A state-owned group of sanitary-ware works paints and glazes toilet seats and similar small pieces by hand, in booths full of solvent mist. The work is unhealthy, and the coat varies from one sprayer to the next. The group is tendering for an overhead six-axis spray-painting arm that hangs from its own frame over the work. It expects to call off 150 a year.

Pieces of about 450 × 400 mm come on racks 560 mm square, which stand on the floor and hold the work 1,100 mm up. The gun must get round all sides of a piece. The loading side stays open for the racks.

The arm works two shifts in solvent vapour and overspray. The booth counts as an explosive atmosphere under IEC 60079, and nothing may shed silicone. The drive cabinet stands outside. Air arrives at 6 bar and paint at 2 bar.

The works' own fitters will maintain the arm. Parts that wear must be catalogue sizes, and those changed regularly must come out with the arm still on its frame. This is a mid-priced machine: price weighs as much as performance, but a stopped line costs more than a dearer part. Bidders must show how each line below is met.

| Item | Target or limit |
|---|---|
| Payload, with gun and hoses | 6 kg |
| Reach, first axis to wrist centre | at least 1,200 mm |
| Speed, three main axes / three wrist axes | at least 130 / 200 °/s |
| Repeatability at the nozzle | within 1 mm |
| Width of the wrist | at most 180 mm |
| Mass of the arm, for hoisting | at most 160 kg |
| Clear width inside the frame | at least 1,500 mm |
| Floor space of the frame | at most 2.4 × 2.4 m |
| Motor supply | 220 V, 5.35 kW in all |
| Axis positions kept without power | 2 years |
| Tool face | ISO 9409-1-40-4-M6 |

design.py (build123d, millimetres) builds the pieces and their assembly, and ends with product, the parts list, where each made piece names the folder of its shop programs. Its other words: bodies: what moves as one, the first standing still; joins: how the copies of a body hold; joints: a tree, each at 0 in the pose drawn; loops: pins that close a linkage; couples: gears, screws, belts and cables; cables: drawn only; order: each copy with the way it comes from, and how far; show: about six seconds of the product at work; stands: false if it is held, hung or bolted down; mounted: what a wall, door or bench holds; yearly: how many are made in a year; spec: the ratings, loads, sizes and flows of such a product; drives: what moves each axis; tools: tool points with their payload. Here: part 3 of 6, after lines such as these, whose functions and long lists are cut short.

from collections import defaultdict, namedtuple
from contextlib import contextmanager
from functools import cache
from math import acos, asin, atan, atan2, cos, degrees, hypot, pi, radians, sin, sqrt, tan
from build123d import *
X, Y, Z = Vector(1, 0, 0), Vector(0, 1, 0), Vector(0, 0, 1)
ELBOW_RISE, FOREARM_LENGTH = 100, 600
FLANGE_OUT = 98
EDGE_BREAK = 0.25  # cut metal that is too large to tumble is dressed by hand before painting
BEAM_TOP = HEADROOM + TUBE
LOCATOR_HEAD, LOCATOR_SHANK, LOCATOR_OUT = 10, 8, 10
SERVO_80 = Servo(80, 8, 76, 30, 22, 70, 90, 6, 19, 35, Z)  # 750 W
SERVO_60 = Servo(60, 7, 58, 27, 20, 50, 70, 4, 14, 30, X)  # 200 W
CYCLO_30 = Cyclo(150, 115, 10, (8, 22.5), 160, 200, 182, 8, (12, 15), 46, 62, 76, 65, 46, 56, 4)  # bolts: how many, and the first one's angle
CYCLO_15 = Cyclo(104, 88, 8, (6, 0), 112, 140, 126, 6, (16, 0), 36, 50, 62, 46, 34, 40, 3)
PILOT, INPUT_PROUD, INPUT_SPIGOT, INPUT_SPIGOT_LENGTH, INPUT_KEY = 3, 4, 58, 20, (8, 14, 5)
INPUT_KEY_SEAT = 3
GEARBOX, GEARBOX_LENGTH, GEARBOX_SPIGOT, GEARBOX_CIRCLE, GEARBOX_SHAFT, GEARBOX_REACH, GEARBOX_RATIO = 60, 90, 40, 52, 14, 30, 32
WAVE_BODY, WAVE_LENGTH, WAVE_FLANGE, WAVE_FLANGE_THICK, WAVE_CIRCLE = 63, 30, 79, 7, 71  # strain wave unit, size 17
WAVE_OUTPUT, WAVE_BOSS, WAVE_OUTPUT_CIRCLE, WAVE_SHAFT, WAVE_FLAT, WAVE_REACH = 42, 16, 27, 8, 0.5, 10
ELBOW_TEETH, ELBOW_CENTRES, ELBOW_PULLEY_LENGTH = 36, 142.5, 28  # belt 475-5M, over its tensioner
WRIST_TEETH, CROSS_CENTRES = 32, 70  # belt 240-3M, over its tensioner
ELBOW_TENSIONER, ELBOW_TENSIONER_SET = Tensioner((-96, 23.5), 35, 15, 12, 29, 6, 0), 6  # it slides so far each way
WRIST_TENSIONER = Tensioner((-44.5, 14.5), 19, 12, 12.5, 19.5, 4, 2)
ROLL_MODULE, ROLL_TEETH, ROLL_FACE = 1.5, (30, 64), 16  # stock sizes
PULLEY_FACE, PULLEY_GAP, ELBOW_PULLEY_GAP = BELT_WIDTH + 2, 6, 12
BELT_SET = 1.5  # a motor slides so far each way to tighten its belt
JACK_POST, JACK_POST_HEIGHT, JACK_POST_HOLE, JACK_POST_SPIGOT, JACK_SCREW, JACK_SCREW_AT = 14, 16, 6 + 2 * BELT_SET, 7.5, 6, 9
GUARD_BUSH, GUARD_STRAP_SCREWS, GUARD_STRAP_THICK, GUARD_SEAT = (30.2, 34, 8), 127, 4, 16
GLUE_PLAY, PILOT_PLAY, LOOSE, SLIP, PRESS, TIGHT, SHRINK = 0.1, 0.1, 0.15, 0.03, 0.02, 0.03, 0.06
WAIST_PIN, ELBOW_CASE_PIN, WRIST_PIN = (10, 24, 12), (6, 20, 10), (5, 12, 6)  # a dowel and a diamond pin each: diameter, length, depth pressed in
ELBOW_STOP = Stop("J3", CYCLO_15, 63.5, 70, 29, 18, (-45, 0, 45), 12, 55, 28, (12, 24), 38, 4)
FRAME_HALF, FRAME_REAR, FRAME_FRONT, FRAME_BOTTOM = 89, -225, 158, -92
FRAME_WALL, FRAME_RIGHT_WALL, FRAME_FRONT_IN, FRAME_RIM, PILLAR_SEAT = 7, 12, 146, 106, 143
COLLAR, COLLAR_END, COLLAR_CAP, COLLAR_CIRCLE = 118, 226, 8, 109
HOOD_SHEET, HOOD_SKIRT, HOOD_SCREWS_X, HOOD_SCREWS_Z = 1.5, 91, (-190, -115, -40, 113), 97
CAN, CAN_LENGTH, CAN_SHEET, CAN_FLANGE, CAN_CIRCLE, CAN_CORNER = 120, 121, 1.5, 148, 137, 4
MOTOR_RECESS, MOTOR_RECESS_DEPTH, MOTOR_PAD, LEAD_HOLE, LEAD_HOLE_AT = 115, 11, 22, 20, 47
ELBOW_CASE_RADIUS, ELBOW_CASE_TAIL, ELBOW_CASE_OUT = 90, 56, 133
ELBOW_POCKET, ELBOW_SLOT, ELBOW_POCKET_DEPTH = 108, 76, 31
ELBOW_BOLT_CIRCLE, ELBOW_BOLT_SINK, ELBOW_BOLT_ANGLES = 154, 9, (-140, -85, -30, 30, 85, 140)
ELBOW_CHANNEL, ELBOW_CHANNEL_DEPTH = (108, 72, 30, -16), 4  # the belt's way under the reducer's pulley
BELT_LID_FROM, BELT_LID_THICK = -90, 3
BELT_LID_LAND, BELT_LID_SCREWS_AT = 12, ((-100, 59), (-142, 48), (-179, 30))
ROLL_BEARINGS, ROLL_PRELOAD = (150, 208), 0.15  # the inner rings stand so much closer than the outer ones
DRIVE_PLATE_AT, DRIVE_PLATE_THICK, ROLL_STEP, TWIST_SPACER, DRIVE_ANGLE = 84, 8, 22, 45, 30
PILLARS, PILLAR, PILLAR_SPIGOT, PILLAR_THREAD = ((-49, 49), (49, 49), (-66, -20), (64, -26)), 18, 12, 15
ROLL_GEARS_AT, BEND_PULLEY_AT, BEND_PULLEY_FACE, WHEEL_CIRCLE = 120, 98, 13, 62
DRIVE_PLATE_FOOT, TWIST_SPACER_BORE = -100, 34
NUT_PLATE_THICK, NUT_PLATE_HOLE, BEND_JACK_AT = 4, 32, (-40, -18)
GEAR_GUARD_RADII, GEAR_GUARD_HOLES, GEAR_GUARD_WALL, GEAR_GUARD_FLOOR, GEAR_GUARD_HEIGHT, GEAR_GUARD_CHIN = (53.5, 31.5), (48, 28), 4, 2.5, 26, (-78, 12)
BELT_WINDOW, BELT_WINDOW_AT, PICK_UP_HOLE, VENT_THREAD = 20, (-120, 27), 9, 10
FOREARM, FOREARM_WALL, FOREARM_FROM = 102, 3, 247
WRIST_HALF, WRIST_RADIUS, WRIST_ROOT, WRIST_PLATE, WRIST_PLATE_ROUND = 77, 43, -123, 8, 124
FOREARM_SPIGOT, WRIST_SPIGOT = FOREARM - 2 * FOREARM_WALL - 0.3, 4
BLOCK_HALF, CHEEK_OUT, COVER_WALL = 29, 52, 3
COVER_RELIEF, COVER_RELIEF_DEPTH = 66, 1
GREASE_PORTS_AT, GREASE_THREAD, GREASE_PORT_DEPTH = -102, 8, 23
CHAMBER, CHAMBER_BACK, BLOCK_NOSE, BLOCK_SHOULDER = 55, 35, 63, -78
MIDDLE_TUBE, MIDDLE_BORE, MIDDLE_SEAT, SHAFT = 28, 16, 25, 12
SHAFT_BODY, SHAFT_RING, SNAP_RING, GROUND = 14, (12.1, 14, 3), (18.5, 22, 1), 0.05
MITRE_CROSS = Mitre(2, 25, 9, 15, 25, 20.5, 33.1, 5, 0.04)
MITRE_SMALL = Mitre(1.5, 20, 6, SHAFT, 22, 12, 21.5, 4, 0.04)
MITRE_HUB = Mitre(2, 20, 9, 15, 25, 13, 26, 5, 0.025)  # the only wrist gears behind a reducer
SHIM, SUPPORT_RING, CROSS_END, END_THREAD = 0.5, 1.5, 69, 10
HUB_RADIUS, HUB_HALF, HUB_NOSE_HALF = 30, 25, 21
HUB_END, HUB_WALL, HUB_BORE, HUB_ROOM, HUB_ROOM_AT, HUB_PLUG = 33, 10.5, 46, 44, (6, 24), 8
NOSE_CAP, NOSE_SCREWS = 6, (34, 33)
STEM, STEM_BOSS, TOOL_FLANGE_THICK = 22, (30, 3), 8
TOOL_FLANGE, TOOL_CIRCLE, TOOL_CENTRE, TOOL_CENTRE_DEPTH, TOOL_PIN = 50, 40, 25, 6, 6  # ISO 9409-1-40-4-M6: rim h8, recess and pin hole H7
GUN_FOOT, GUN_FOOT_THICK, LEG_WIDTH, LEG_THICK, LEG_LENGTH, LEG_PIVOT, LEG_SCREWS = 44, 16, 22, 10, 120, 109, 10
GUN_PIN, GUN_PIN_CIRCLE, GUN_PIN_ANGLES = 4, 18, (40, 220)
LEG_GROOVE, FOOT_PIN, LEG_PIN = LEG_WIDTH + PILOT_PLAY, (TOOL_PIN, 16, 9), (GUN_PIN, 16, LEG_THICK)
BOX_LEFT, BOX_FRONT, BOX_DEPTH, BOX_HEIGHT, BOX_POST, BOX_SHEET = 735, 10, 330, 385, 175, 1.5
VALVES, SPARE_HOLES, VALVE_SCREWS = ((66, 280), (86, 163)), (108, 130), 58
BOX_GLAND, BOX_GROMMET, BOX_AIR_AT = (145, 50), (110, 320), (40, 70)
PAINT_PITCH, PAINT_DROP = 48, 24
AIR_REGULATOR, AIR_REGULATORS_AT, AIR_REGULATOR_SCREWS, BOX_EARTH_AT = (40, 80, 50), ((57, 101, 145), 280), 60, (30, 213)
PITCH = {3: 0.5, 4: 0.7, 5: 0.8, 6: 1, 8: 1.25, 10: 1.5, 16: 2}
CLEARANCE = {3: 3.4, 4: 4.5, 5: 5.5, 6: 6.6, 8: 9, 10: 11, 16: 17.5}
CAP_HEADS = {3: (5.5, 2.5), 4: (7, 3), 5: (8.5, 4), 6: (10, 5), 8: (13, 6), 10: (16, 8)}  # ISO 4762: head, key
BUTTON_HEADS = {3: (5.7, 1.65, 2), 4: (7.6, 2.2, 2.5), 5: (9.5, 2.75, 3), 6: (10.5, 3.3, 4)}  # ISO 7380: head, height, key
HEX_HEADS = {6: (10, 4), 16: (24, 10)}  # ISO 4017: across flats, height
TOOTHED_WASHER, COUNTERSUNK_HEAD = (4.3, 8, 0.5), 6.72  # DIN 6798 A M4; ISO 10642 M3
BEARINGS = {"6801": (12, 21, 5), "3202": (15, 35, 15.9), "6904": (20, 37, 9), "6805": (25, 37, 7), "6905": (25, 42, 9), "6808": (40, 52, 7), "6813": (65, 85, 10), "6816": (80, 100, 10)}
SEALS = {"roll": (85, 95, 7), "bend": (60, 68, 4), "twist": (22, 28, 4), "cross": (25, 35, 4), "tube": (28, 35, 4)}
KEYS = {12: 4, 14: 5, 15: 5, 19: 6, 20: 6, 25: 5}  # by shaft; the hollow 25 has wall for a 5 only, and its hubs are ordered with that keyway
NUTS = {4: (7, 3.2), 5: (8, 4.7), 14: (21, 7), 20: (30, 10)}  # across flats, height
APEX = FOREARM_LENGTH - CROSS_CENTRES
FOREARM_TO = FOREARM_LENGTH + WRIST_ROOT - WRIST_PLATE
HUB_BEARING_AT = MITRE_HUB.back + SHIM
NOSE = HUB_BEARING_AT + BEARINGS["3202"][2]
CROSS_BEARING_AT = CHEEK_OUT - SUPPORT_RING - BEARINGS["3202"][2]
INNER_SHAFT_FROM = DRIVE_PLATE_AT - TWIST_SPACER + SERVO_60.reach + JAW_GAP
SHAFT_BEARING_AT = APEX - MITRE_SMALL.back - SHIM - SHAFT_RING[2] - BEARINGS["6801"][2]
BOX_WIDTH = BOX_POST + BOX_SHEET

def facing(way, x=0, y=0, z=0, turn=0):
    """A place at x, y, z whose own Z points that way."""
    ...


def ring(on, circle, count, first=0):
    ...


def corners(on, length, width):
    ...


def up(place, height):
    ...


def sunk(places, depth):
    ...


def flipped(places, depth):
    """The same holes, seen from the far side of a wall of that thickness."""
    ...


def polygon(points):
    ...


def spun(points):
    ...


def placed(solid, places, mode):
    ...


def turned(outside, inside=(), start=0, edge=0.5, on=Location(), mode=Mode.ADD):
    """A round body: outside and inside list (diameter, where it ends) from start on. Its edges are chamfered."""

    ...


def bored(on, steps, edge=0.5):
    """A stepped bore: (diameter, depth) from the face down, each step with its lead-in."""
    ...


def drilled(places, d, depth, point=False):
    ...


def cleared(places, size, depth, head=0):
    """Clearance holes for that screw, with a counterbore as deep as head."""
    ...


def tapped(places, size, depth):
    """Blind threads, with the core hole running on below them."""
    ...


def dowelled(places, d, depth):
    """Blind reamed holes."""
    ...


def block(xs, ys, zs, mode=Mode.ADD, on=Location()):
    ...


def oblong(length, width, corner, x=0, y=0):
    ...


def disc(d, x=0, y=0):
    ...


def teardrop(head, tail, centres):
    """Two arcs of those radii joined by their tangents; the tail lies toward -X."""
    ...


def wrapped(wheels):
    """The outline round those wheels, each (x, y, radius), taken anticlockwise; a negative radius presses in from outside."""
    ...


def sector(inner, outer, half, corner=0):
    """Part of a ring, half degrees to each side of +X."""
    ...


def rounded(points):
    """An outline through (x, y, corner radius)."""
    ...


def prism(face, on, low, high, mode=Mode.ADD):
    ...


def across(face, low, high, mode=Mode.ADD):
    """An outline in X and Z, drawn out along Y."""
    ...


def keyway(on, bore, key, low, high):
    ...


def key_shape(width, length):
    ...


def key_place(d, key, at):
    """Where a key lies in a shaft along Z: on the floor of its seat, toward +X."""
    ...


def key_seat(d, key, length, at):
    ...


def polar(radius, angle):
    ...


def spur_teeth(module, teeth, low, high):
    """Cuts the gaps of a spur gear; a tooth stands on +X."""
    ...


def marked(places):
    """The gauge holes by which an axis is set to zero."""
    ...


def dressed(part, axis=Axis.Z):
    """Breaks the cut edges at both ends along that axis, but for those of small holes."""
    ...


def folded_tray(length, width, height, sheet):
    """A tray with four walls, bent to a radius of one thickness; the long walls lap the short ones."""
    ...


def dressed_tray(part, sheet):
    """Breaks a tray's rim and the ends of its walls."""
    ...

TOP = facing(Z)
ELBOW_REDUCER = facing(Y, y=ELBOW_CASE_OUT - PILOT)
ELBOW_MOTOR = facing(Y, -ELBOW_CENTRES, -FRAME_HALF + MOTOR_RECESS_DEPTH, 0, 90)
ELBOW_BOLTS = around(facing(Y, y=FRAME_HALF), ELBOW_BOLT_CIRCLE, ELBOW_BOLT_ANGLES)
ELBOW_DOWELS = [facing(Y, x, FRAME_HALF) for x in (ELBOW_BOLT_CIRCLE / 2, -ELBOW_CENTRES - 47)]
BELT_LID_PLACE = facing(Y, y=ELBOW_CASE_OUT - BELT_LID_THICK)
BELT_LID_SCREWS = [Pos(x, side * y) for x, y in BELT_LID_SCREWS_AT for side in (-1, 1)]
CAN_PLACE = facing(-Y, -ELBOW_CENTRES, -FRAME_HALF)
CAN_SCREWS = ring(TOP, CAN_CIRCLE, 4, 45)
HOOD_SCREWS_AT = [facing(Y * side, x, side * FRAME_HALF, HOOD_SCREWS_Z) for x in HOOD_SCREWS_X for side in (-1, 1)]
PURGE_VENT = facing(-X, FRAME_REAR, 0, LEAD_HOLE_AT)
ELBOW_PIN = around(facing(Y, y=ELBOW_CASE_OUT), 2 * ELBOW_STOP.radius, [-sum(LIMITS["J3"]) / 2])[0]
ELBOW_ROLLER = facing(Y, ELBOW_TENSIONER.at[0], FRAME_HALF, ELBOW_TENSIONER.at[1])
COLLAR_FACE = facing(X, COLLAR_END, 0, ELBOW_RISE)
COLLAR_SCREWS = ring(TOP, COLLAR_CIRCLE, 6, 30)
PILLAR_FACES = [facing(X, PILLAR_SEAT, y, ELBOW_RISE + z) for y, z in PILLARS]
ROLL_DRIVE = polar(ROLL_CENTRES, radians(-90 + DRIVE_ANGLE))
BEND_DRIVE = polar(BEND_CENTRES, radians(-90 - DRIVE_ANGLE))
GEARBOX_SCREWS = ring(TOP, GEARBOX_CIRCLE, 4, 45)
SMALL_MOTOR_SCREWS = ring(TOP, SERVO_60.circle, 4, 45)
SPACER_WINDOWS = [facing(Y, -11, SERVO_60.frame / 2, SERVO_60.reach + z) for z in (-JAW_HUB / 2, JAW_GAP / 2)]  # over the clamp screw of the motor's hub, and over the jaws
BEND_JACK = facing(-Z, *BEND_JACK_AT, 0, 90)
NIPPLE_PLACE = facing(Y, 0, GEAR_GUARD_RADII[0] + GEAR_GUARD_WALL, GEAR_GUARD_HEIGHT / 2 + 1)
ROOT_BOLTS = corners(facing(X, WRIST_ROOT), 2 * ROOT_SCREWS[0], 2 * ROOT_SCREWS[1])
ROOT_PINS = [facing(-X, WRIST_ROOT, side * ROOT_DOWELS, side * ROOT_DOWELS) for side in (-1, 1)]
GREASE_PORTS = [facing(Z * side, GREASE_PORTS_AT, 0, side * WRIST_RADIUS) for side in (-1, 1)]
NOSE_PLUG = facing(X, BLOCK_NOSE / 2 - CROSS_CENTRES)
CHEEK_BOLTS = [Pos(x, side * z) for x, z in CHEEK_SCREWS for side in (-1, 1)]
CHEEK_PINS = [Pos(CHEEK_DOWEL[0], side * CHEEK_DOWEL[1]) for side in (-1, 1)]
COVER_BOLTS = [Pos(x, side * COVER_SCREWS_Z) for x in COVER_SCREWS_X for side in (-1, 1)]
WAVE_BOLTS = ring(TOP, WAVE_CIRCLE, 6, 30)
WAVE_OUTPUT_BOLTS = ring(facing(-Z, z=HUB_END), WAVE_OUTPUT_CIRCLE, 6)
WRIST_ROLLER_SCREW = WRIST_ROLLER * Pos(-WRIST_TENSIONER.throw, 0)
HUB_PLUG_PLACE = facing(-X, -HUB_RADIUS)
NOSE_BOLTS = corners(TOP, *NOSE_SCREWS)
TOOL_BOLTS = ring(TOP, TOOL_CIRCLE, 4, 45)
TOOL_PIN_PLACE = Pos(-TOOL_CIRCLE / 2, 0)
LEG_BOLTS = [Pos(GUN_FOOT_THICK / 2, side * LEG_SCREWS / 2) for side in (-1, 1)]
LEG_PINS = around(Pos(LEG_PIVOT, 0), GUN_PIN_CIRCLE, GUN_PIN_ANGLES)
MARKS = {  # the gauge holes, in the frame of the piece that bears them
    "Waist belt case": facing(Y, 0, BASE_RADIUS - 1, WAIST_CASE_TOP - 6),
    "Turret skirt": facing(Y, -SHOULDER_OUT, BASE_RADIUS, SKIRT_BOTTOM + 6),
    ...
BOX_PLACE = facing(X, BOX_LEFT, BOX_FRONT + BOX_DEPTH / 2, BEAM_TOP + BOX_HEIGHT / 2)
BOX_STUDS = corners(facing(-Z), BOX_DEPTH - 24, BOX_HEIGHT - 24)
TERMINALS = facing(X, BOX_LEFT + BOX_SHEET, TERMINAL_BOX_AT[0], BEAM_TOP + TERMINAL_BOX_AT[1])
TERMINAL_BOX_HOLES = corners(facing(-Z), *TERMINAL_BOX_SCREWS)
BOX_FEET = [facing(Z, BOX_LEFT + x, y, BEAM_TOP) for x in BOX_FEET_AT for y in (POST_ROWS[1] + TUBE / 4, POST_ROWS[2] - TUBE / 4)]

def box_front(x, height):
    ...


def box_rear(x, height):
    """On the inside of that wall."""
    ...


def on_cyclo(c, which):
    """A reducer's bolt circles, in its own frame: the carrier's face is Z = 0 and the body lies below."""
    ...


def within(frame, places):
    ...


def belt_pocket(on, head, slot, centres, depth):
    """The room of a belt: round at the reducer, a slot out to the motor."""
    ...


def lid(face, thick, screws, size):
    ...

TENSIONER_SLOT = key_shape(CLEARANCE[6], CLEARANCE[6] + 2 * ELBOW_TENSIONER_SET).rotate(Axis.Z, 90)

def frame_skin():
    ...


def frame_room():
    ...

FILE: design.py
@cache
def make_elbow_frame():
    with BuildPart() as part:
        add(frame_skin())
        add(frame_room(), mode=Mode.SUBTRACT)
        block((-400, COLLAR_END), (-FRAME_HALF, FRAME_HALF), (-400, 400), Mode.INTERSECT)
        # collar
        seat = BEARINGS["6816"][1]
        bored(COLLAR_FACE, [(seat, COLLAR_END - ROLL_BEARINGS[0]), (seat - 6, COLLAR_END - PILLAR_SEAT + 1)])
        tapped(within(COLLAR_FACE, COLLAR_SCREWS), 4, 10)
        front = sunk(PILLAR_FACES, PILLAR_SEAT - FRAME_FRONT)
        drilled(front, PILLAR_SPIGOT, FRAME_FRONT - PILLAR_SEAT + 3)
        drilled(sunk(front, -COLLAR_END + FRAME_FRONT), PILLAR + 1, COLLAR_END - FRAME_FRONT + 4)
        drilled(PILLAR_FACES, PILLAR + 1, 2)
        # motor side
        bored(CAN_PLACE, [(MOTOR_RECESS, MOTOR_RECESS_DEPTH), (SERVO_80.spigot, MOTOR_PAD + 1)])
        drilled(flipped(ring(ELBOW_MOTOR, SERVO_80.circle, 4, 45), 0), SERVO_80.bolt, MOTOR_PAD)
        drilled(flipped([ELBOW_MOTOR * Pos(LEAD_HOLE_AT, 0)], 0), LEAD_HOLE, MOTOR_PAD)
        drilled(flipped([ELBOW_MOTOR * Pos(-LEAD_HOLE_AT, 0)], 0), PICK_UP_HOLE, MOTOR_PAD)
        drilled(within(CAN_PLACE, CAN_SCREWS), 4, FRAME_WALL + 2)
        # belt side
        across(oblong(*ELBOW_CHANNEL), FRAME_HALF - ELBOW_CHANNEL_DEPTH, FRAME_HALF, Mode.SUBTRACT)
        bored(facing(Y, y=FRAME_HALF - ELBOW_CHANNEL_DEPTH), [(GUARD_BUSH[1], FRAME_RIGHT_WALL)])
        bored(facing(Y, -ELBOW_CENTRES, FRAME_HALF), [(BEARINGS["6904"][1] - PRESS, BEARINGS["6904"][2]), (BEARINGS["6904"][1] - 5, FRAME_RIGHT_WALL + 1)])
        drilled(ELBOW_BOLTS, 6, FRAME_RIGHT_WALL + 1)
        drilled(ELBOW_DOWELS, ELBOW_CASE_PIN[0] - PRESS, FRAME_RIGHT_WALL + 1)
        prism(TENSIONER_SLOT, ELBOW_ROLLER, -FRAME_RIGHT_WALL - 1, 0, Mode.SUBTRACT)
        drilled([facing(Y, BELT_WINDOW_AT[0], FRAME_HALF, BELT_WINDOW_AT[1])], BELT_WINDOW, FRAME_RIGHT_WALL + 1)  # the belt is guided on and tried through it
        drilled(HOOD_SCREWS_AT, 4, FRAME_RIGHT_WALL + 1)
        drilled([PURGE_VENT], VENT_THREAD, FRAME_WALL + 1)
    return part.part


@cache
def make_elbow_hood(as_cut=False):
    with BuildPart() as part:
        with BuildSketch(Plane.YZ.offset(FRAME_REAR + 1)):
            for radius, mode in ((FRAME_HALF + HOOD_SHEET, Mode.ADD), (FRAME_HALF, Mode.SUBTRACT)):
                with BuildLine():
                    CenterArc((0, ELBOW_RISE), radius, 0, 180)
                    Polyline((-radius, ELBOW_RISE), (-radius, HOOD_SKIRT), (radius, HOOD_SKIRT), (radius, ELBOW_RISE))
                make_face(mode=mode)
        extrude(amount=FRAME_FRONT - FRAME_REAR - 2)
        if not as_cut:
            ends = part.edges().group_by(Axis.X)
            chamfer(set(ends[0] + ends[-1] + part.edges().group_by(Axis.Z)[0]), EDGE_BREAK)
        cleared(sunk(HOOD_SCREWS_AT, -HOOD_SHEET), 4, HOOD_SHEET)
    return part.part


@cache
def make_motor_can():
    with BuildPart() as part:
        radius, bend = CAN / 2, CAN_CORNER
        section = rounded([(0, CAN_LENGTH, 0), (0, CAN_LENGTH - CAN_SHEET, 0), (radius - CAN_SHEET, CAN_LENGTH - CAN_SHEET, bend - CAN_SHEET), (radius - CAN_SHEET, 0, bend), (CAN_FLANGE / 2, 0, 0), (CAN_FLANGE / 2, CAN_SHEET, 0), (radius, CAN_SHEET, bend - CAN_SHEET), (radius, CAN_LENGTH, bend)])
        revolve(section.moved(facing(-Y)), Axis.Z)
        chamfer(part.edges().filter_by(GeomType.CIRCLE).sort_by(SortBy.RADIUS)[-2:], EDGE_BREAK)
        cleared(sunk(CAN_SCREWS, -CAN_SHEET), 4, CAN_SHEET)
    return part.part


ELBOW_CASE_OUTLINE = teardrop(ELBOW_CASE_RADIUS, ELBOW_CASE_TAIL, ELBOW_CENTRES)

def belt_lid_opening():
    half, front = ELBOW_SLOT / 2 - 1, BELT_LID_FROM - BELT_LID_LAND
    return wrapped([(-ELBOW_CENTRES, 0, half), (front - 10, 10 - half, 10), (front - 10, half - 10, 10)])


@cache
def make_elbow_belt_case():
    thick = ELBOW_CASE_OUT - FRAME_HALF
    with BuildPart() as part:
        across(ELBOW_CASE_OUTLINE, FRAME_HALF, ELBOW_CASE_OUT)
        block((FRAME_REAR, BELT_LID_FROM), (-ELBOW_CASE_RADIUS, ELBOW_CASE_RADIUS), (0, BELT_LID_THICK), Mode.SUBTRACT, BELT_LID_PLACE)
        across(belt_lid_opening(), FRAME_HALF, ELBOW_CASE_OUT, Mode.SUBTRACT)
        tapped(within(BELT_LID_PLACE, BELT_LID_SCREWS), 3, 8)
        belt_pocket(facing(-Y, y=FRAME_HALF), ELBOW_POCKET, ELBOW_SLOT, ELBOW_CENTRES, ELBOW_POCKET_DEPTH)
        room = ELBOW_TENSIONER.roller + 4
        prism(key_shape(room, room + 2 * ELBOW_TENSIONER_SET).rotate(Axis.Z, 90), ELBOW_ROLLER, 0, ELBOW_POCKET_DEPTH, Mode.SUBTRACT)
        bored(facing(Y, y=ELBOW_CASE_OUT), [(CYCLO_15.carrier + PILOT_PLAY, PILOT), (CYCLO_15.shaft + 9, thick)])
        cleared(within(ELBOW_REDUCER, on_cyclo(CYCLO_15, "carrier")), 8, thick)
        cleared(sunk(ELBOW_BOLTS, -thick), 6, thick, ELBOW_BOLT_SINK)
        dowelled(flipped(ELBOW_DOWELS, 0), ELBOW_CASE_PIN[0], 11)
        dowelled([ELBOW_PIN], ELBOW_STOP.pin - PRESS, ELBOW_STOP.pin_length - ELBOW_STOP.pin_out)
        marked([MARKS["Elbow belt case"]])
    return part.part


@cache
def make_elbow_belt_lid():
    """Flush, and its screws too: the upper arm passes over it."""
    head, hole = COUNTERSUNK_HEAD / 2, CLEARANCE[3] / 2
    with BuildPart() as part:
        lid(ELBOW_CASE_OUTLINE, BELT_LID_THICK, BELT_LID_SCREWS, 3)
        split(bisect_by=Plane.YZ.offset(BELT_LID_FROM - 0.5), keep=Keep.BOTTOM)
        placed(spun([(0, 0), (head, 0), (hole, hole - head), (0, hole - head)]), sunk(BELT_LID_SCREWS, -BELT_LID_THICK), Mode.SUBTRACT)
    return part.part


JACK_FROM = -FRAME_HALF + MOTOR_RECESS_DEPTH + SERVO_80.reach + 1
JACK_PULLEY_AT = FRAME_HALF + ELBOW_PULLEY_GAP
JACK_KEY = (6, 16, JACK_PULLEY_AT + PULLEY_FACE / 2 - JACK_FROM)


@cache
def make_jack_shaft():
    with BuildPart() as part:
        seat, _, width = BEARINGS["6904"]
        turned([(seat, 26), (seat + 4, FRAME_HALF - width - JACK_FROM), (seat, JACK_PULLEY_AT + PULLEY_FACE + 3 - JACK_FROM)])
        key_seat(seat, *JACK_KEY)
    return part.part


@cache
def make_collar_cap():
    """Z = 0 is the collar's end; the spigot clamps the outer rings through a shim that is peeled to stand 0.05 proud, and the bore takes the lip seal."""
    with BuildPart() as part:
        start = ROLL_BEARINGS[1] + BEARINGS["6816"][2] + SHIM - COLLAR_END
        shaft, seat, width = SEALS["roll"]
        turned([(BEARINGS["6816"][1] - SLIP, 0), (COLLAR, COLLAR_CAP)], [(shaft + 8, start + 2), (shaft + 3, COLLAR_CAP - width), (seat, COLLAR_CAP)], start)
        cleared(sunk(COLLAR_SCREWS, -COLLAR_CAP), 4, COLLAR_CAP, 4.5)
        marked([MARKS["Collar cap"]])
    return part.part


ROLL_SPACER = ROLL_BEARINGS[1] - ROLL_BEARINGS[0] - BEARINGS["6816"][2]


@cache
def make_bearing_spacer():
    with BuildPart() as part:
        outside = BEARINGS["6816"][1]
        turned([(outside - 0.1, ROLL_SPACER)], [(outside - 6, ROLL_SPACER)])
    return part.part


@cache
def make_spindle_spacer():
    """With its shim it is shorter than the outer spacer, so the roll wheel's screws preload the bearings back to back; the shim is peeled for 500 N."""
    with BuildPart() as part:
        journal, length = BEARINGS["6816"][0], ROLL_SPACER - SHIM - ROLL_PRELOAD
        turned([(journal + 6, length)], [(journal + 0.1, length)])
    return part.part


BEND_MOTOR_SLOT = key_shape(SERVO_60.spigot, SERVO_60.spigot + 2 * BELT_SET).moved(Pos(BEND_DRIVE) * Rot(0, 0, 90 - DRIVE_ANGLE))


@cache
def make_drive_plate():
    """Carries the roll gearbox, the bend motor, which slides to tighten its belt, and the twist motor. Z runs along the forearm from the plate's back."""
    with BuildPart() as part:
        roll, front = Pos(ROLL_DRIVE), Pos(0, 0, DRIVE_PLATE_THICK)
        high, left, right = PILLARS[1][1], PILLARS[2][0] - PILLAR / 2, PILLARS[3][0] + PILLAR / 2
        prism(rounded([(left, DRIVE_PLATE_FOOT, 10), (right, DRIVE_PLATE_FOOT, 10), (right, 0, 20), (high + 9, high + 12, 12), (-high - 9, high + 12, 12), (left, 0, 20)]), TOP, 0, DRIVE_PLATE_THICK)
        prism(disc(GEARBOX + 5), roll, 0, ROLL_STEP + DRIVE_PLATE_THICK)
        bored(roll * Rot(180, 0, 0), [(GEARBOX + 1, ROLL_STEP), (GEARBOX_SPIGOT, ROLL_STEP + DRIVE_PLATE_THICK)])
        cleared(within(up(roll * front, ROLL_STEP), GEARBOX_SCREWS), 5, DRIVE_PLATE_THICK)
        prism(BEND_MOTOR_SLOT, TOP, 0, DRIVE_PLATE_THICK, Mode.SUBTRACT)
        drilled(within(Pos(BEND_DRIVE) * front, SMALL_MOTOR_SCREWS), SERVO_60.bolt + 2 * BELT_SET, DRIVE_PLATE_THICK)
        bored(facing(-Z), [(GEARBOX_SPIGOT, DRIVE_PLATE_THICK)])
        drilled(within(front, SMALL_MOTOR_SCREWS), SERVO_60.bolt, DRIVE_PLATE_THICK)
        pillars = [front * Pos(y, z) for y, z in PILLARS]
        cleared(pillars, 6, DRIVE_PLATE_THICK)
        drilled(pillars, PILLAR_SPIGOT, PILOT)
        drilled([BEND_JACK], JACK_POST_HOLE, DRIVE_PLATE_THICK)
    return part.part


@cache
def make_nut_plate():
    """Slides with the bend motor on the drive plate's front, so that the motor's screws are worked from behind alone."""
    with BuildPart() as part:
        prism(oblong(SERVO_60.frame + 2, SERVO_60.frame + 2, 6), TOP, 0, NUT_PLATE_THICK)
        prism(disc(NUT_PLATE_HOLE), TOP, 0, NUT_PLATE_THICK, Mode.SUBTRACT)
        drilled(sunk(SMALL_MOTOR_SCREWS, -NUT_PLATE_THICK), SERVO_60.bolt, NUT_PLATE_THICK)
    return part.part


def gear_guard_outline(grown=0):
    """Round both gears, drawn in at the pillar beside them."""
    return wrapped([(0, 0, GEAR_GUARD_RADII[0] + grown), (ROLL_DRIVE.X, ROLL_DRIVE.Y, GEAR_GUARD_RADII[1] + grown), (*PILLARS[3], grown - GEAR_GUARD_WALL - PILLAR / 2 - 0.5)])


@cache
def make_roll_gear_guard():
    """Holds the roll gears' grease in, and off the belt and the motors. Z = 0 lies on the drive plate's boss; the frame's chin closes the low part of the wall."""
    with BuildPart() as part:
        prism(gear_guard_outline(GEAR_GUARD_WALL), TOP, 0, GEAR_GUARD_HEIGHT)
        prism(gear_guard_outline(), TOP, GEAR_GUARD_FLOOR, GEAR_GUARD_HEIGHT, Mode.SUBTRACT)
        block((-100, 100), (DRIVE_PLATE_FOOT, GEAR_GUARD_CHIN[0]), (GEAR_GUARD_CHIN[1], GEAR_GUARD_HEIGHT), Mode.SUBTRACT)
        floor = Pos(0, 0, GEAR_GUARD_FLOOR)
        for place, hole in zip((floor, floor * Pos(ROLL_DRIVE)), GEAR_GUARD_HOLES):
            drilled([place], hole, GEAR_GUARD_FLOOR)
        cleared(within(floor * Pos(ROLL_DRIVE), GEARBOX_SCREWS), 5, GEAR_GUARD_FLOOR)
        drilled([NIPPLE_PLACE], 6, GEAR_GUARD_WALL + 1)
    return part.part


PILLAR_LENGTH = PILLAR_SEAT - DRIVE_PLATE_AT - DRIVE_PLATE_THICK
PILLAR_NOSE = FRAME_FRONT - PILLAR_SEAT - 4.5


@cache
def make_pillar():
    with BuildPart() as part:
        turned([(PILLAR_SPIGOT - SLIP, 0), (PILLAR, PILLAR_LENGTH), (PILLAR_SPIGOT - SLIP, PILLAR_LENGTH + PILLAR_NOSE)], start=0.5 - PILOT)
        tapped([facing(-Z, z=0.5 - PILOT), facing(Z, z=PILLAR_LENGTH + PILLAR_NOSE)], 6, PILLAR_THREAD)
    return part.part


@cache
def make_motor_spacer():
    """Sets the twist motor back from the plate, to make room for the coupling."""
    with BuildPart() as part:
        prism(oblong(SERVO_60.frame, SERVO_60.frame, 4), TOP, 0, TWIST_SPACER)
        prism(disc(GEARBOX_SPIGOT - SLIP), TOP, TWIST_SPACER, TWIST_SPACER + PILOT)
        bored(facing(-Z), [(SERVO_60.spigot, PILOT + 1), (TWIST_SPACER_BORE, TWIST_SPACER + PILOT)])
        cleared(sunk(SMALL_MOTOR_SCREWS, -TWIST_SPACER), SERVO_60.bolt, TWIST_SPACER)
        drilled(SPACER_WINDOWS, 7, SERVO_60.frame / 2)
    return part.part


@cache
def make_roll_pinion():
    """Its teeth start at Z = 0; the hub stands on the gearbox shaft's shoulder."""
    with BuildPart() as part:
        start = DRIVE_PLATE_AT + ROLL_STEP + PILOT + 1 - ROLL_GEARS_AT
        turned([(26, 0), (ROLL_MODULE * (ROLL_TEETH[0] + 2), ROLL_FACE + 0.5)], [(GEARBOX_SHAFT, ROLL_FACE + 0.5)], start)
        spur_teeth(ROLL_MODULE, ROLL_TEETH[0], 0, ROLL_FACE + 0.5)
        keyway(TOP, GEARBOX_SHAFT, 5, start, ROLL_FACE + 0.5)
    return part.part


ROLL_WHEEL_LENGTH = ROLL_BEARINGS[0] + ROLL_PRELOAD - ROLL_GEARS_AT
ROLL_WHEEL_BOLTS = ring(facing(-Z), WHEEL_CIRCLE, 6)
SPINDLE_BORE = 50


@cache
def make_roll_wheel():
    """A stock gear, bored for the roll hub; its screws pass through the hub into the spindle."""
    with BuildPart() as part:
        turned([(ROLL_MODULE * (ROLL_TEETH[1] + 2), ROLL_FACE)], [(SPINDLE_BORE, ROLL_FACE)])
        spur_teeth(ROLL_MODULE, ROLL_TEETH[1], 0, ROLL_FACE)
        cleared(ROLL_WHEEL_BOLTS, 5, ROLL_FACE, 6)
    return part.part


@cache
def make_roll_hub():
    """Centres the roll wheel, clamps the collar bearings, and carries the middle tube's rear bearing."""
    with BuildPart() as part:
        _, seat, width = BEARINGS["6805"]
        end = ROLL_WHEEL_LENGTH + 4
        turned([(SPINDLE_BORE - SLIP, ROLL_FACE), (BEARINGS["6816"][0] + 5, ROLL_WHEEL_LENGTH), (SPINDLE_BORE - SLIP, end)], [(seat - PRESS, width), (seat - 3, end)])
        cleared(ROLL_WHEEL_BOLTS, 5, ROLL_WHEEL_LENGTH)
    return part.part


# ======== Forearm; Z runs along it from the elbow axis ========


@cache
def make_forearm_spindle():
    with BuildPart() as part:
        journal, _, width = BEARINGS["6816"]
        start, end = ROLL_BEARINGS[0] + ROLL_PRELOAD + 0.2, FOREARM_FROM + 8
        turned([(journal, ROLL_BEARINGS[1] + width), (SEALS["roll"][0], COLLAR_END + COLLAR_CAP + 1), (FOREARM, FOREARM_FROM), (FOREARM_SPIGOT, end)], [(SPINDLE_BORE, start + 26), (journal - 12, end)], start)
        tapped(within(Pos(0, 0, start), ROLL_WHEEL_BOLTS), 5, 13)
        marked([MARKS["Forearm spindle"]])
    return part.part


@cache
def make_forearm_tube():
    with BuildPart() as part:
        turned([(FOREARM, FOREARM_TO)], [(FOREARM - 2 * FOREARM_WALL, FOREARM_TO)], FOREARM_FROM, 0)
    return part.part


WRIST_PLATE_PLACE = facing(X, WRIST_ROOT - WRIST_PLATE)


@cache
def make_wrist_plate():
    """Its spigot centres it in the tube; its front and holes are cut after welding, true to the spindle's journal."""
    with BuildPart() as part:
        with BuildSketch() as outline:
            RectangleRounded(2 * WRIST_HALF, 2 * WRIST_RADIUS, 6)
            Circle(WRIST_PLATE_ROUND / 2)
            fillet([v for v in outline.vertices() if abs(v.Y) > WRIST_RADIUS - 1 and abs(v.X) < WRIST_PLATE_ROUND / 2], 25)
        extrude(amount=WRIST_PLATE)
        prism(disc(FOREARM_SPIGOT), TOP, -WRIST_SPIGOT, 0)
        own, thick = WRIST_PLATE_PLACE.inverse(), WRIST_PLATE + WRIST_SPIGOT
        drilled([Pos(0, 0, WRIST_PLATE)], SEALS["tube"][1], thick)
        drilled(within(own, ROOT_BOLTS), 5, thick)
        drilled(within(own, flipped(ROOT_PINS, 0)), 5 - PRESS, thick)
    return part.part


MIDDLE_END = APEX - MITRE_SMALL.back - 1
MIDDLE_BODY = (ROLL_GEARS_AT + BEARINGS["6805"][2] + 1, FOREARM_LENGTH + WRIST_ROOT)
INNER_JOURNAL_TO = BEND_PULLEY_AT + 17
MIDDLE_KEYS = ((5, 14, BEND_PULLEY_AT + 10), (5, 12, MIDDLE_END - 15))
SNAP_GROOVE_AT, SNAP_GROOVE = SHAFT_BEARING_AT + BEARINGS["6801"][2], SNAP_RING[2] + 0.1


@cache
def make_middle_tube():
    """It carries the inner shaft: in a ball bearing at the wrist, which locates it, and in a bush at the elbow, where it floats."""
    with BuildPart() as part:
        outside = [(MIDDLE_SEAT, MIDDLE_BODY[0]), (MIDDLE_TUBE - GROUND, MIDDLE_BODY[1]), (MIDDLE_SEAT, MIDDLE_END)]
        turned(outside, [(MIDDLE_BORE - PRESS, BEND_PULLEY_AT + 15), (MIDDLE_BORE - 1, SHAFT_BEARING_AT - 1), (SNAP_RING[0], SHAFT_BEARING_AT), (BEARINGS["6801"][1], MIDDLE_END)], BEND_PULLEY_AT, 0.3)
        prism(disc(SNAP_RING[1]), TOP, SNAP_GROOVE_AT, SNAP_GROOVE_AT + SNAP_GROOVE, Mode.SUBTRACT)
        for key in MIDDLE_KEYS:
            key_seat(MIDDLE_SEAT, *key)
    return part.part


SMALL_KEY, OPEN_SEAT = ((4, length, MITRE_SMALL.back - 0.2 - length / 2) for length in (11, 14))  # an open seat runs out of a shaft's end
HUB_KEY, HUB_SEAT = ((5, length, MITRE_HUB.back - 0.2 - length / 2) for length in (14.5, 18))
INNER_SEATS = ((4, 10, INNER_SHAFT_FROM + 6.5), (*OPEN_SEAT[:2], APEX - OPEN_SEAT[2]))


@cache
def make_inner_shaft():
    """An end screw clamps gear, shim, ring and bearing against its shoulder."""
    with BuildPart() as part:
        end = APEX - MITRE_SMALL.web - 0.3
        turned([(SHAFT - SLIP, INNER_JOURNAL_TO), (SHAFT_BODY, SHAFT_BEARING_AT), (SHAFT, end)], start=INNER_SHAFT_FROM, edge=0.3)
        tapped([facing(Z, z=end)], 5, END_THREAD)
        for seat in INNER_SEATS:
            key_seat(SHAFT, *seat)
    return part.part


# ======== Wrist ========


@cache
def make_wrist_block():
    with BuildPart() as part:
        nose, centre = BLOCK_NOSE / 2, Vector(-CROSS_CENTRES, 0)
        corner = Vector(BLOCK_SHOULDER, WRIST_RADIUS) - centre
        touch = radians(90) + atan(-corner.X / corner.Y) - acos(nose / corner.length)
        with BuildSketch(Plane.XZ):
            with BuildLine():
                upper, lower = centre + polar(nose, touch), centre + polar(nose, -touch)
                Polyline(upper, (BLOCK_SHOULDER, WRIST_RADIUS), (WRIST_ROOT, WRIST_RADIUS), (WRIST_ROOT, -WRIST_RADIUS), (BLOCK_SHOULDER, -WRIST_RADIUS), lower)
                ThreePointArc(lower, centre + X * nose, upper)
            make_face()
        extrude(amount=BLOCK_HALF, both=True)
        back, front, half = -CROSS_CENTRES - CHAMBER_BACK, -CROSS_CENTRES + CHAMBER / 2, CHAMBER / 2
        across(rounded([(back, -half, 7), (front, -half, half - 0.5), (front, half, half - 0.5), (back, half, 7)]), -BLOCK_HALF, BLOCK_HALF, Mode.SUBTRACT)
        _, seat, width = BEARINGS["6905"]
        bored(facing(-X, WRIST_ROOT), [(seat, width), (seat - 5, back - WRIST_ROOT + 1)])
        cleared(sunk(ROOT_BOLTS, -70), 5, 70, 47)
        dowelled(ROOT_PINS, 5, 7)
        drilled(GREASE_PORTS, 6, GREASE_THREAD)  # nipple and drain: the chamber holds 50 cm3 of semi-fluid EP grease, NLGI 00, in which the gears dip
        drilled(GREASE_PORTS, 6 - PITCH[6], GREASE_PORT_DEPTH)
        drilled([NOSE_PLUG], 5, BLOCK_NOSE / 2 - half + 1)  # a driver reaches the inner shaft's end screw through it
        for side in (-1, 1):
            face = facing(Y * side, y=side * BLOCK_HALF)
            tapped(within(face, CHEEK_BOLTS), 5, 10)
            dowelled(within(face, CHEEK_PINS), 5 - PRESS, 7)
    return part.part


def fork_outline():
    with BuildSketch() as sketch:
        Circle(WRIST_RADIUS)
        Rectangle(-WRIST_ROOT, 2 * WRIST_RADIUS, align=(Align.MAX, Align.CENTER))
    return sketch.sketch.face()


@cache
def make_wrist_cheek():
    """Z runs outward along the bend axis."""
    thick, inner, outer = CHEEK_OUT - BLOCK_HALF, facing(-Z, z=BLOCK_HALF), facing(Z, z=CHEEK_OUT)
    with BuildPart() as part:
        prism(fork_outline(), TOP, BLOCK_HALF, CHEEK_OUT)
        _, seat, width = SEALS["bend"]
        bored(inner, [(seat, width), (WAVE_BODY, thick)])
        tapped(within(outer, WAVE_BOLTS), 4, 10.5)
        tapped([WRIST_ROLLER_SCREW], WRIST_TENSIONER.bolt, 12)
        _, seat, width = BEARINGS["3202"]
        bored(inner * Pos(-CROSS_CENTRES, 0), [(seat - PRESS, CROSS_BEARING_AT + width - BLOCK_HALF), (seat - 4, thick)], 0.3)
        cleared(within(outer, CHEEK_BOLTS), 5, thick, 6)
        tapped(within(outer, COVER_BOLTS), 3, 9)
        dowelled(within(inner, CHEEK_PINS), 5, 7)
        marked([MARKS["Wrist cheek"]])
    return part.part


@cache
def make_wrist_cover():
    with BuildPart() as part:
        prism(fork_outline(), TOP, CHEEK_OUT, WRIST_HALF)
        chamfer([edge for edge in part.faces().sort_by(Axis.Z)[-1].edges() if edge.center().X > WRIST_ROOT + 1], 1)
        with BuildSketch(Plane.XY.offset(CHEEK_OUT)):
            Circle(WRIST_RADIUS - COVER_WALL)
            with Locations((-CROSS_CENTRES, 0)):
                Circle(35)
                Rectangle(CROSS_CENTRES, 60, align=(Align.MIN, Align.CENTER))
        extrude(amount=WRIST_HALF - CHEEK_OUT - COVER_WALL, mode=Mode.SUBTRACT)
        prism(disc(COVER_RELIEF, -CROSS_CENTRES), up(TOP, WRIST_HALF - COVER_WALL), 0, COVER_RELIEF_DEPTH, Mode.SUBTRACT)  # over the screws of the cross shaft and the tensioner
        cleared(sunk(COVER_BOLTS, -WRIST_HALF), 3, WRIST_HALF - CHEEK_OUT)
    return part.part


BEND_KEYS = ((5, 14, MITRE_CROSS.back - 7.1), (5, 14, (CHEEK_OUT + CROSS_END) / 2))
TWIST_KEYS = (SMALL_KEY, (4, 14, (CHEEK_OUT + CROSS_END) / 2))


def cross_shaft(mitre, keys):
    """Z runs out from the mitre gears' apex; the head and an end screw clamp all that sits on it."""
    turned([(mitre.bore + mitre.key - 1, mitre.web), (mitre.bore, CHEEK_OUT), (mitre.bore - SLIP, CROSS_END - 0.5)], start=mitre.web - 3, edge=0.3)
    for key in keys:
        key_seat(mitre.bore, *key)
    tapped([facing(Z, z=CROSS_END - 0.5)], 5, END_THREAD)


@cache
def make_bend_shaft():
    with BuildPart() as part:
        cross_shaft(MITRE_CROSS, BEND_KEYS)
    return part.part


@cache
def make_twist_shaft():
    with BuildPart() as part:
        cross_shaft(MITRE_SMALL, TWIST_KEYS)
    return part.part


@cache
def make_shaft_sleeve():
    """Carries the twist shaft in the cheek's bearing and seal."""
    journal, end = BEARINGS["3202"][0], CHEEK_OUT - 0.3
    with BuildPart() as part:
        turned([(SEALS["cross"][0], MITRE_CROSS.back), (journal + 4, CROSS_BEARING_AT), (journal, end)], [(SHAFT + SLIP, end)], MITRE_SMALL.back + SHIM, 0.3)
    return part.part


HUB_BOLTS = sunk(within(facing(-Y), WAVE_OUTPUT_BOLTS), -HUB_WALL)


@cache
def make_wrist_hub():
    """Its left end is bolted to the bend reducer; its right end runs on the twist stub. The plug's hole reaches the flange's end screw, and takes the grease."""
    with BuildPart() as part:
        across(wrapped([(0, 0, HUB_RADIUS), (NOSE, -HUB_NOSE_HALF, 0), (NOSE, HUB_NOSE_HALF, 0)]), -HUB_HALF, HUB_HALF)
        across(disc(2 * HUB_RADIUS), -HUB_END, HUB_END)
        chamfer(part.edges().group_by(Axis.Y)[0] + part.edges().group_by(Axis.Y)[-1], 0.5)
        _, seat, width = BEARINGS["6808"]
        bored(facing(Y, y=HUB_END), [(seat - PRESS, width), (HUB_BORE, 2 * HUB_END - HUB_WALL)])
        bored(facing(-Y, y=-HUB_END), [(WAVE_BOSS, HUB_WALL)])
        cleared(HUB_BOLTS, 5, HUB_WALL, 5.5)
        _, seat, width = BEARINGS["3202"]
        bored(facing(X, NOSE), [(seat, width), (seat - 4, NOSE - HUB_ROOM_AT[0])], 0.3)
        prism(disc(HUB_ROOM), facing(X), *HUB_ROOM_AT, Mode.SUBTRACT)
        tapped(within(facing(X, NOSE), NOSE_BOLTS), 3, 7)
        drilled([HUB_PLUG_PLACE], HUB_PLUG, HUB_RADIUS - HUB_BORE / 2 + 1)
    return part.part


STUB_FLANGE, STUB_SINK, STUB_FROM = HUB_END - HUB_BEARING_AT, 3, MITRE_HUB.web + 0.3


@cache
def make_twist_stub():
    """Bolted to the twist reducer's output; carries the driving mitre gear and the hub's right bearing. Z runs outward along the bend axis.

    The gear covers the stub's screws, so it goes on last, by hand: a key drives it, and the end screw clamps it against the shim."""
    with BuildPart() as part:
        turned([(MITRE_HUB.bore - PRESS - SLIP, HUB_BEARING_AT), (BEARINGS["6808"][0], HUB_END)], start=STUB_FROM, edge=0.3)
        bored(facing(Z, z=HUB_END), [(WAVE_BOSS, 2.5)], 0.3)
        bolts = sunk(WAVE_OUTPUT_BOLTS, -STUB_FLANGE)
        cleared(bolts, 5, STUB_FLANGE)
        drilled(bolts, BUTTON_HEADS[5][0] + 0.5, STUB_SINK)
        key_seat(MITRE_HUB.bore, *HUB_SEAT)
        tapped([facing(-Z, z=STUB_FROM)], 5, END_THREAD)
    return part.part


@cache
def make_nose_cap():
    with BuildPart() as part:
        prism(oblong(2 * HUB_HALF, 2 * HUB_NOSE_HALF, 3), TOP, 0, NOSE_CAP)
        _, seat, width = SEALS["twist"]
        bored(facing(Z, z=NOSE_CAP), [(seat, width), (seat - 2, NOSE_CAP)], 0.3)
        cleared(sunk(NOSE_BOLTS, -NOSE_CAP), 3, NOSE_CAP)
        marked([MARKS["Nose cap"]])
    return part.part


@cache
def make_tool_flange():
    """Stem and flange in one; Z runs out from the bend axis."""
    with BuildPart() as part:
        journal, under = BEARINGS["3202"][0], FLANGE_OUT - TOOL_FLANGE_THICK
        turned([(journal, NOSE), (journal + 5, NOSE + 1), (STEM, under - STEM_BOSS[1]), (STEM_BOSS[0], under), (TOOL_FLANGE, FLANGE_OUT)], start=STUB_FROM, edge=0.4)
        face = facing(Z, z=FLANGE_OUT)
        bored(face, [(TOOL_CENTRE, TOOL_CENTRE_DEPTH)], 0.4)
        drilled(within(face, TOOL_BOLTS), 6, TOOL_FLANGE_THICK)
        drilled([face * TOOL_PIN_PLACE], TOOL_PIN, TOOL_FLANGE_THICK)
        key_seat(journal, *HUB_SEAT)
        tapped([facing(-Z, z=STUB_FROM)], 5, END_THREAD)
        marked([MARKS["Tool flange"]])
    return part.part


@cache
def make_gun_foot():
    """Spigot and pin set it on the flange; the groove sets the leg."""
    with BuildPart() as part:
        prism(oblong(TOOL_FLANGE, GUN_FOOT, 4), TOP, 0, GUN_FOOT_THICK)
        block((GUN_FOOT / 2, TOOL_FLANGE / 2), (-LEG_GROOVE / 2, LEG_GROOVE / 2), (0, GUN_FOOT_THICK), Mode.SUBTRACT)
        turned([(TOOL_CENTRE - SLIP, 0)], start=-PILOT, edge=0)
        cleared(sunk(TOOL_BOLTS, -GUN_FOOT_THICK), 6, GUN_FOOT_THICK, 6)
        drilled([up(TOOL_PIN_PLACE, GUN_FOOT_THICK)], TOOL_PIN - PRESS, GUN_FOOT_THICK)
        tapped([facing(X, GUN_FOOT / 2, bolt.position.Y, bolt.position.X) for bolt in LEG_BOLTS], 5, 12)
    return part.part


@cache
def make_gun_leg():
    with BuildPart() as part:
        block((0, LEG_LENGTH), (-LEG_WIDTH / 2, LEG_WIDTH / 2), (0, LEG_THICK))
        cleared(sunk(LEG_BOLTS, -LEG_THICK), 5, LEG_THICK)
        cleared([Pos(LEG_PIVOT, 0, LEG_THICK)], 8, LEG_THICK)
        drilled(sunk(LEG_PINS, -LEG_THICK), GUN_PIN - PRESS, LEG_THICK)  # two pins set the gun's tilt
    return part.part


# ======== Valve box ========

BOX_HOSE_HOLE = facing(-X, BOX_LEFT, BOX_GROMMET[0], BEAM_TOP + BOX_GROMMET[1])
BOX_AIR_HOLE = facing(Z, BOX_LEFT + BOX_AIR_AT[0], BOX_FRONT + BOX_AIR_AT[1], BEAM_TOP + BOX_HEIGHT)
BOX_PAINT_HOLES = [facing(Y, BOX_LEFT + VALVES[1][0] + side * PAINT_PITCH / 2, BOX_FRONT + BOX_DEPTH, BEAM_TOP + VALVES[1][1] - PAINT_DROP) for side in (-1, 1)]
BOX_GLANDS = [box_front(*BOX_GLAND), BOX_AIR_HOLE, *BOX_PAINT_HOLES]
AIR_REGULATORS, BOX_EARTH = [box_rear(x, AIR_REGULATORS_AT[1]) for x in AIR_REGULATORS_AT[0]], box_rear(*BOX_EARTH_AT)
AIR_REGULATOR_HOLES = [facing(-Z, 0, side * AIR_REGULATOR_SCREWS / 2) for side in (-1, 1)]
AIR_REGULATOR_BOLTS = [place * hole for place in AIR_REGULATORS for hole in AIR_REGULATOR_HOLES]


@cache
def make_valve_box(as_cut=False):
    """Its floor is the left side; the door closes it on the right."""
    own = BOX_PLACE.inverse()
    with BuildPart() as part:
        folded_tray(BOX_DEPTH, BOX_HEIGHT, BOX_WIDTH, BOX_SHEET)
        if not as_cut:
            dressed_tray(part, BOX_SHEET)
        cleared([hole for at in (*VALVES, SPARE_HOLES) for hole in corners(own * box_front(*at), VALVE_SCREWS, VALVE_SCREWS)], 4, BOX_SHEET)
        drilled(within(own, BOX_GLANDS), 20.5, BOX_SHEET)
        drilled([own * BOX_HOSE_HOLE], 40, BOX_SHEET)
        cleared(flipped(within(own, BOX_FEET), 0), 4, BOX_SHEET)
        cleared([*BOX_STUDS, own * BOX_EARTH], 5, BOX_SHEET)
        cleared(flipped(within(own, AIR_REGULATOR_BOLTS + within(TERMINALS, TERMINAL_BOX_HOLES)), 0), 4, BOX_SHEET)
    return part.part

@cache
def make_valve_box_door():
    with BuildPart() as part:
        lid(oblong(BOX_DEPTH, BOX_HEIGHT - 2, 3), BOX_SHEET, flipped(BOX_STUDS, 0), 5)
        dressed(part)
    return part.part


# ======== Standard parts ========


def hexagon(flats):
    return polygon([polar(flats / sqrt(3), k * pi / 3) for k in range(6)])


def shank(size, length):
    lead = 0.12 * size
    add(spun([(0, 0), (size / 2, 0), (size / 2, lead - length), (size / 2 - lead, -length), (0, -length)]))


@cache
def make_cap_screw(size, length):
    head, key = CAP_HEADS[size]
    with BuildPart() as part:
        shank(size, length)
        add(spun([(0, 0), (head / 2, 0), (head / 2, 0.9 * size), (head / 2 - 0.1 * size, size), (0, size)]))
        prism(hexagon(key), TOP, 0.45 * size, size, Mode.SUBTRACT)
    return part.part


@cache
def make_button_screw(size, length):
    head, height, key = BUTTON_HEADS[size]
    with BuildPart() as part:
        with BuildSketch(Plane.XZ):
            with BuildLine():
                Polyline((0.65 * key, height), (0, height), (0, 0), (head / 2, 0), (head / 2, 0.15 * height))
                RadiusArc((head / 2, 0.15 * height), (0.65 * key, height), -0.6 * head)
            make_face()
        revolve(axis=Axis.Z)
        shank(size, length)
        prism(hexagon(key), TOP, 0.4 * height, height, Mode.SUBTRACT)
    return part.part


@cache
def make_countersunk_screw(length):
    head = COUNTERSUNK_HEAD / 2
    with BuildPart() as part:
        shank(3, length)
        add(spun([(0, 0), (head, 0), (0, -head)]))
        prism(hexagon(2), TOP, -1.1, 0, Mode.SUBTRACT)
    return part.part


@cache
def make_hex_bolt(size, length):
    flats, height = HEX_HEADS[size]
    with BuildPart() as part:
        shank(size, length)
        prism(hexagon(flats), TOP, 0, height)
    return part.part


@cache
def make_set_screw(size, length):
    with BuildPart() as part:
        shank(size, length)
        prism(hexagon(size / 2), TOP, -size / 2, 0, Mode.SUBTRACT)
    return part.part


@cache
def make_nut(size):
    flats, height = NUTS[size]
    with BuildPart() as part:
        prism(hexagon(flats), TOP, 0, height)
        drilled([Pos(0, 0, height)], size, height)
    return part.part


@cache
def make_ring(bore, outside, thick):
    with BuildPart() as part:
        turned([(outside, thick)], [(bore, thick)], edge=0)
    return part.part


@cache
def make_snap_ring():
    bore, outside, thick = SNAP_RING
    with BuildPart() as part:
        prism(sector(bore / 2, outside / 2, 165), TOP, 0, thick)
    return part.part


@cache
def make_dowel(d, length):
    with BuildPart() as part:
        turned([(d, length)], edge=d / 10)
    return part.part


@cache
def make_key(width, length):
    with BuildPart() as part:
        prism(key_shape(width, length), TOP, 0, width)
    return part.part


@cache
def make_short_key(width, length, _):
    """The end toward the gear's apex is cut square."""
    with BuildPart() as part:
        prism(key_shape(width, length), TOP, 0, width)
        block((-length, (width - length) / 2), (-width, width), (0, width), Mode.SUBTRACT)
    return part.part


def relieved(d, low, high):
    """Grinds a pin's head to a diamond, which bears only along Y, so that the pitch of two holes along X needn't match."""
    for side in (-1, 1):
        prism(polygon([(side * x * d, y * d) for x, y in ((0.15, 0.5), (0.35, 0), (0.15, -0.5), (0.6, -0.5), (0.6, 0.5))]), TOP, low, high, Mode.SUBTRACT)


@cache
def make_diamond_pin(d, length, depth):
    """Its shank is pressed in to that depth."""
    with BuildPart() as part:
        turned([(d, depth), (d - SLIP, length)], edge=d / 10)
        relieved(d, depth, length)
    return part.part


@cache
def make_locating_pin(diamond):
    """Its shoulder stands on Z = 0."""
    with BuildPart() as part:
        turned([(LOCATOR_SHANK, 0), (LOCATOR_HEAD - SLIP, LOCATOR_OUT)], start=-12, edge=1)
        if diamond:
            relieved(LOCATOR_HEAD, 0, LOCATOR_OUT)
    return part.part


@cache
def make_grease_nipple():
    with BuildPart() as part:
        shank(6, GEAR_GUARD_WALL)
        prism(hexagon(7), TOP, 0, 3)
        turned([(4.5, 6), (6.5, 10)], start=3, edge=1)
    return part.part


def race(number):
    bore, outside, _ = BEARINGS[number]
    return 0.32 * (outside - bore)


@cache
def make_inner_ring(number):
    bore, _, width = BEARINGS[number]
    with BuildPart() as part:
        turned([(bore + race(number), width)], [(bore, width)], edge=0.3)
    return part.part


@cache
def make_outer_ring(number):
    """With the balls and their shields."""
    bore, outside, width = BEARINGS[number]
    land = outside - race(number)
    with BuildPart() as part:
        turned([(outside, width)], [(land, 0.3), (bore + race(number) + 0.4, width - 0.3), (land, width)], edge=0.3)
    return part.part


@cache
def make_lip_seal(shaft, seat, width):
    with BuildPart() as part:
        add(spun([(seat / 2, 0), (seat / 2, width), (shaft / 2 + 1, width), (shaft / 2, width / 3), (shaft / 2 + 1, 0.5), (shaft / 2 + 1.2, width - 1.2), (seat / 2 - 1.2, width - 1.2), (seat / 2 - 1.2, 0)]))
    return part.part


@cache
def make_bush():
    """Its flange lies on Z = 0."""
    with BuildPart() as part:
        turned([(MIDDLE_BORE, 0), (MIDDLE_BORE + 4, 1)], [(SHAFT + 0.06, 1)], -14, 0.3)
    return part.part


@cache
def make_hex_post(length, stud):
    with BuildPart() as part:
        prism(hexagon(8), TOP, 0, length)
        drilled([Pos(0, 0, length)], 5, 12)
        if stud:
            shank(5, stud)
        else:
            drilled([facing(-Z)], 5, 12)
    return part.part


# ======== Bought drive parts, all ========


def motor_flange(s):
    with BuildSketch() as sketch:
        Rectangle(s.frame, s.frame)
        Circle(2 * s.frame / 3, mode=Mode.INTERSECT)
    return sketch.sketch.face()


def motor_section(s):
    """The corners are cut back for the flange screws."""
    diagonal = s.circle - CAP_HEADS[s.bolt][0] - 1
    with BuildSketch() as sketch:
        Rectangle(s.frame, s.frame)
        Rectangle(diagonal, diagonal, rotation=45, mode=Mode.INTERSECT)
    return sketch.sketch.face()


def motor_screws(s):
    return ring(facing(-Z, z=-s.flange), s.circle, 4, 45)


def motor_plugs(s):
    """Where the power lead and the encoder lead leave, each looking along its lead."""
    if s.leads == -Z:
        return [facing(-Z, 0, side * 15, -s.stator - s.brake - s.encoder - 15) for side in (-1, 1)]
    out, back = (14, 0) if s.leads == X else (7, 12)
    return [facing(s.leads, s.frame / 2 + out, side * 6, back - s.stator - s.brake / 2) for side in (-1, 1)]


@cache
def make_stator(s):
    """The flange's face is Z = 0 and the shaft points to +Z."""
    with BuildPart() as part:
        prism(motor_section(s), TOP, -s.stator, -s.flange)
        prism(motor_flange(s), TOP, -s.flange, 0)
        turned([(s.spigot - SLIP, PILOT)], edge=0)
        turned([(s.shaft + 1.1, 9.5 - s.stator), (s.frame / 2 + 1, -13.5), (s.shaft + 1.1, PILOT)], start=-s.stator, edge=0, mode=Mode.SUBTRACT)
        cleared(motor_screws(s), s.bolt, s.flange)
    return part.part


@cache
def make_rotor(s):
    key = KEYS[s.shaft]
    with BuildPart() as part:
        turned([(s.shaft + 1, 10 - s.stator), (s.frame / 2, -14), (s.shaft + 1, PILOT + 1), (s.shaft, s.reach)], start=-s.stator - s.brake - 8)
        prism(key_shape(key, s.reach - 10), key_place(s.shaft, key, s.reach / 2 + 3), 0, key)
    return part.part


@cache
def make_brake(s):
    with BuildPart() as part:
        prism(motor_section(s), TOP, -s.stator - s.brake, -s.stator)
        drilled([Pos(0, 0, -s.stator)], s.shaft + 2, s.brake)
        for plug in motor_plugs(s) if s.leads != -Z else []:
            y, z = plug.position.Y, -s.stator - s.brake / 2
            block((s.frame / 2, s.frame / 2 + 14), (y - 5.5, y + 5.5), (z - 12, z + 12))
    return part.part


@cache
def make_encoder(s):
    top = -s.stator - s.brake
    with BuildPart() as part:
        turned([(s.frame - 8, top)], start=top - s.encoder, edge=2)
        drilled([Pos(0, 0, top)], s.shaft + 2, 9)
        if s.leads == -Z:
            turned([(22, 0)], start=-16, on=motor_plugs(s))
    return part.part


def cyclo_bearings(c):
    return -33, 7 - c.length


@cache
def make_cyclo_case(c):
    front, rear = cyclo_bearings(c)
    with BuildPart() as part:
        outside = [(c.case - SLIP, -c.flange_to), (c.flange, -c.flange_from), (c.case, -6)]
        turned(outside, [(c.shaft + 0.1, rear - 1), (c.carrier - 3, rear + 10), (c.carrier - 20, front), (c.carrier - 3, -13), (c.carrier + 4, -6)], -c.length)
        drilled(on_cyclo(c, "flange"), CLEARANCE[c.flange_bolt] if c is CYCLO_30 else c.flange_bolt, c.flange_to - c.flange_from)
    return part.part


@cache
def make_cyclo_carrier(c):
    front, rear = cyclo_bearings(c)
    with BuildPart() as part:
        turned([(c.carrier - 24.1, front + 10.1), (c.carrier - 4, -5), (c.carrier - SLIP, 0)], [(c.shaft + 0.1, -52), (c.shaft + 11, -36), (c.shaft + 0.1, 0)], rear)
        drilled(on_cyclo(c, "carrier"), c.carrier_bolt, 21)
    return part.part


INPUT_KEY_PLACE = Plane((INPUT_SPIGOT / 2 - INPUT_KEY_SEAT, 0, -CYCLO_30.length - 1.5 - INPUT_KEY[1] / 2), x_dir=Z, z_dir=X).location


@cache
def make_input_key():
    """Only the shoulder's reducer is driven from this end, and only it gets a key."""
    with BuildPart() as part:
        prism(key_shape(*INPUT_KEY[:2]), TOP, 0, INPUT_KEY[2])
    return part.part


@cache
def make_cyclo_input(c):
    spigot = [(INPUT_SPIGOT, -c.length)] * (c is CYCLO_30)
    with BuildPart() as part:
        turned([*spigot, (c.shaft, -51.5), (c.shaft + 10, -36.5), (c.shaft, 0), (c.shaft - SLIP, INPUT_PROUD)], [(c.bore, INPUT_PROUD)], -c.length - INPUT_SPIGOT_LENGTH * len(spigot))
        drilled(on_cyclo(c, "shaft"), c.shaft_bolt, 12)
        if spigot:
            prism(key_shape(*INPUT_KEY[:2]), INPUT_KEY_PLACE, 0, INPUT_KEY[2], Mode.SUBTRACT)
    return part.part


@cache
def make_cyclo_bearing(c):
    return make_ring(c.carrier - 24, c.carrier - 3, 10)


@cache
def make_cyclo_seal(c):
    return make_lip_seal(c.carrier - 4, c.carrier + 4, 7)


GEARBOX_REAR = facing(-Z, z=-GEARBOX_LENGTH)
GEARBOX_MOTOR_SCREWS = ring(GEARBOX_REAR, SERVO_60.circle, 4, 45)
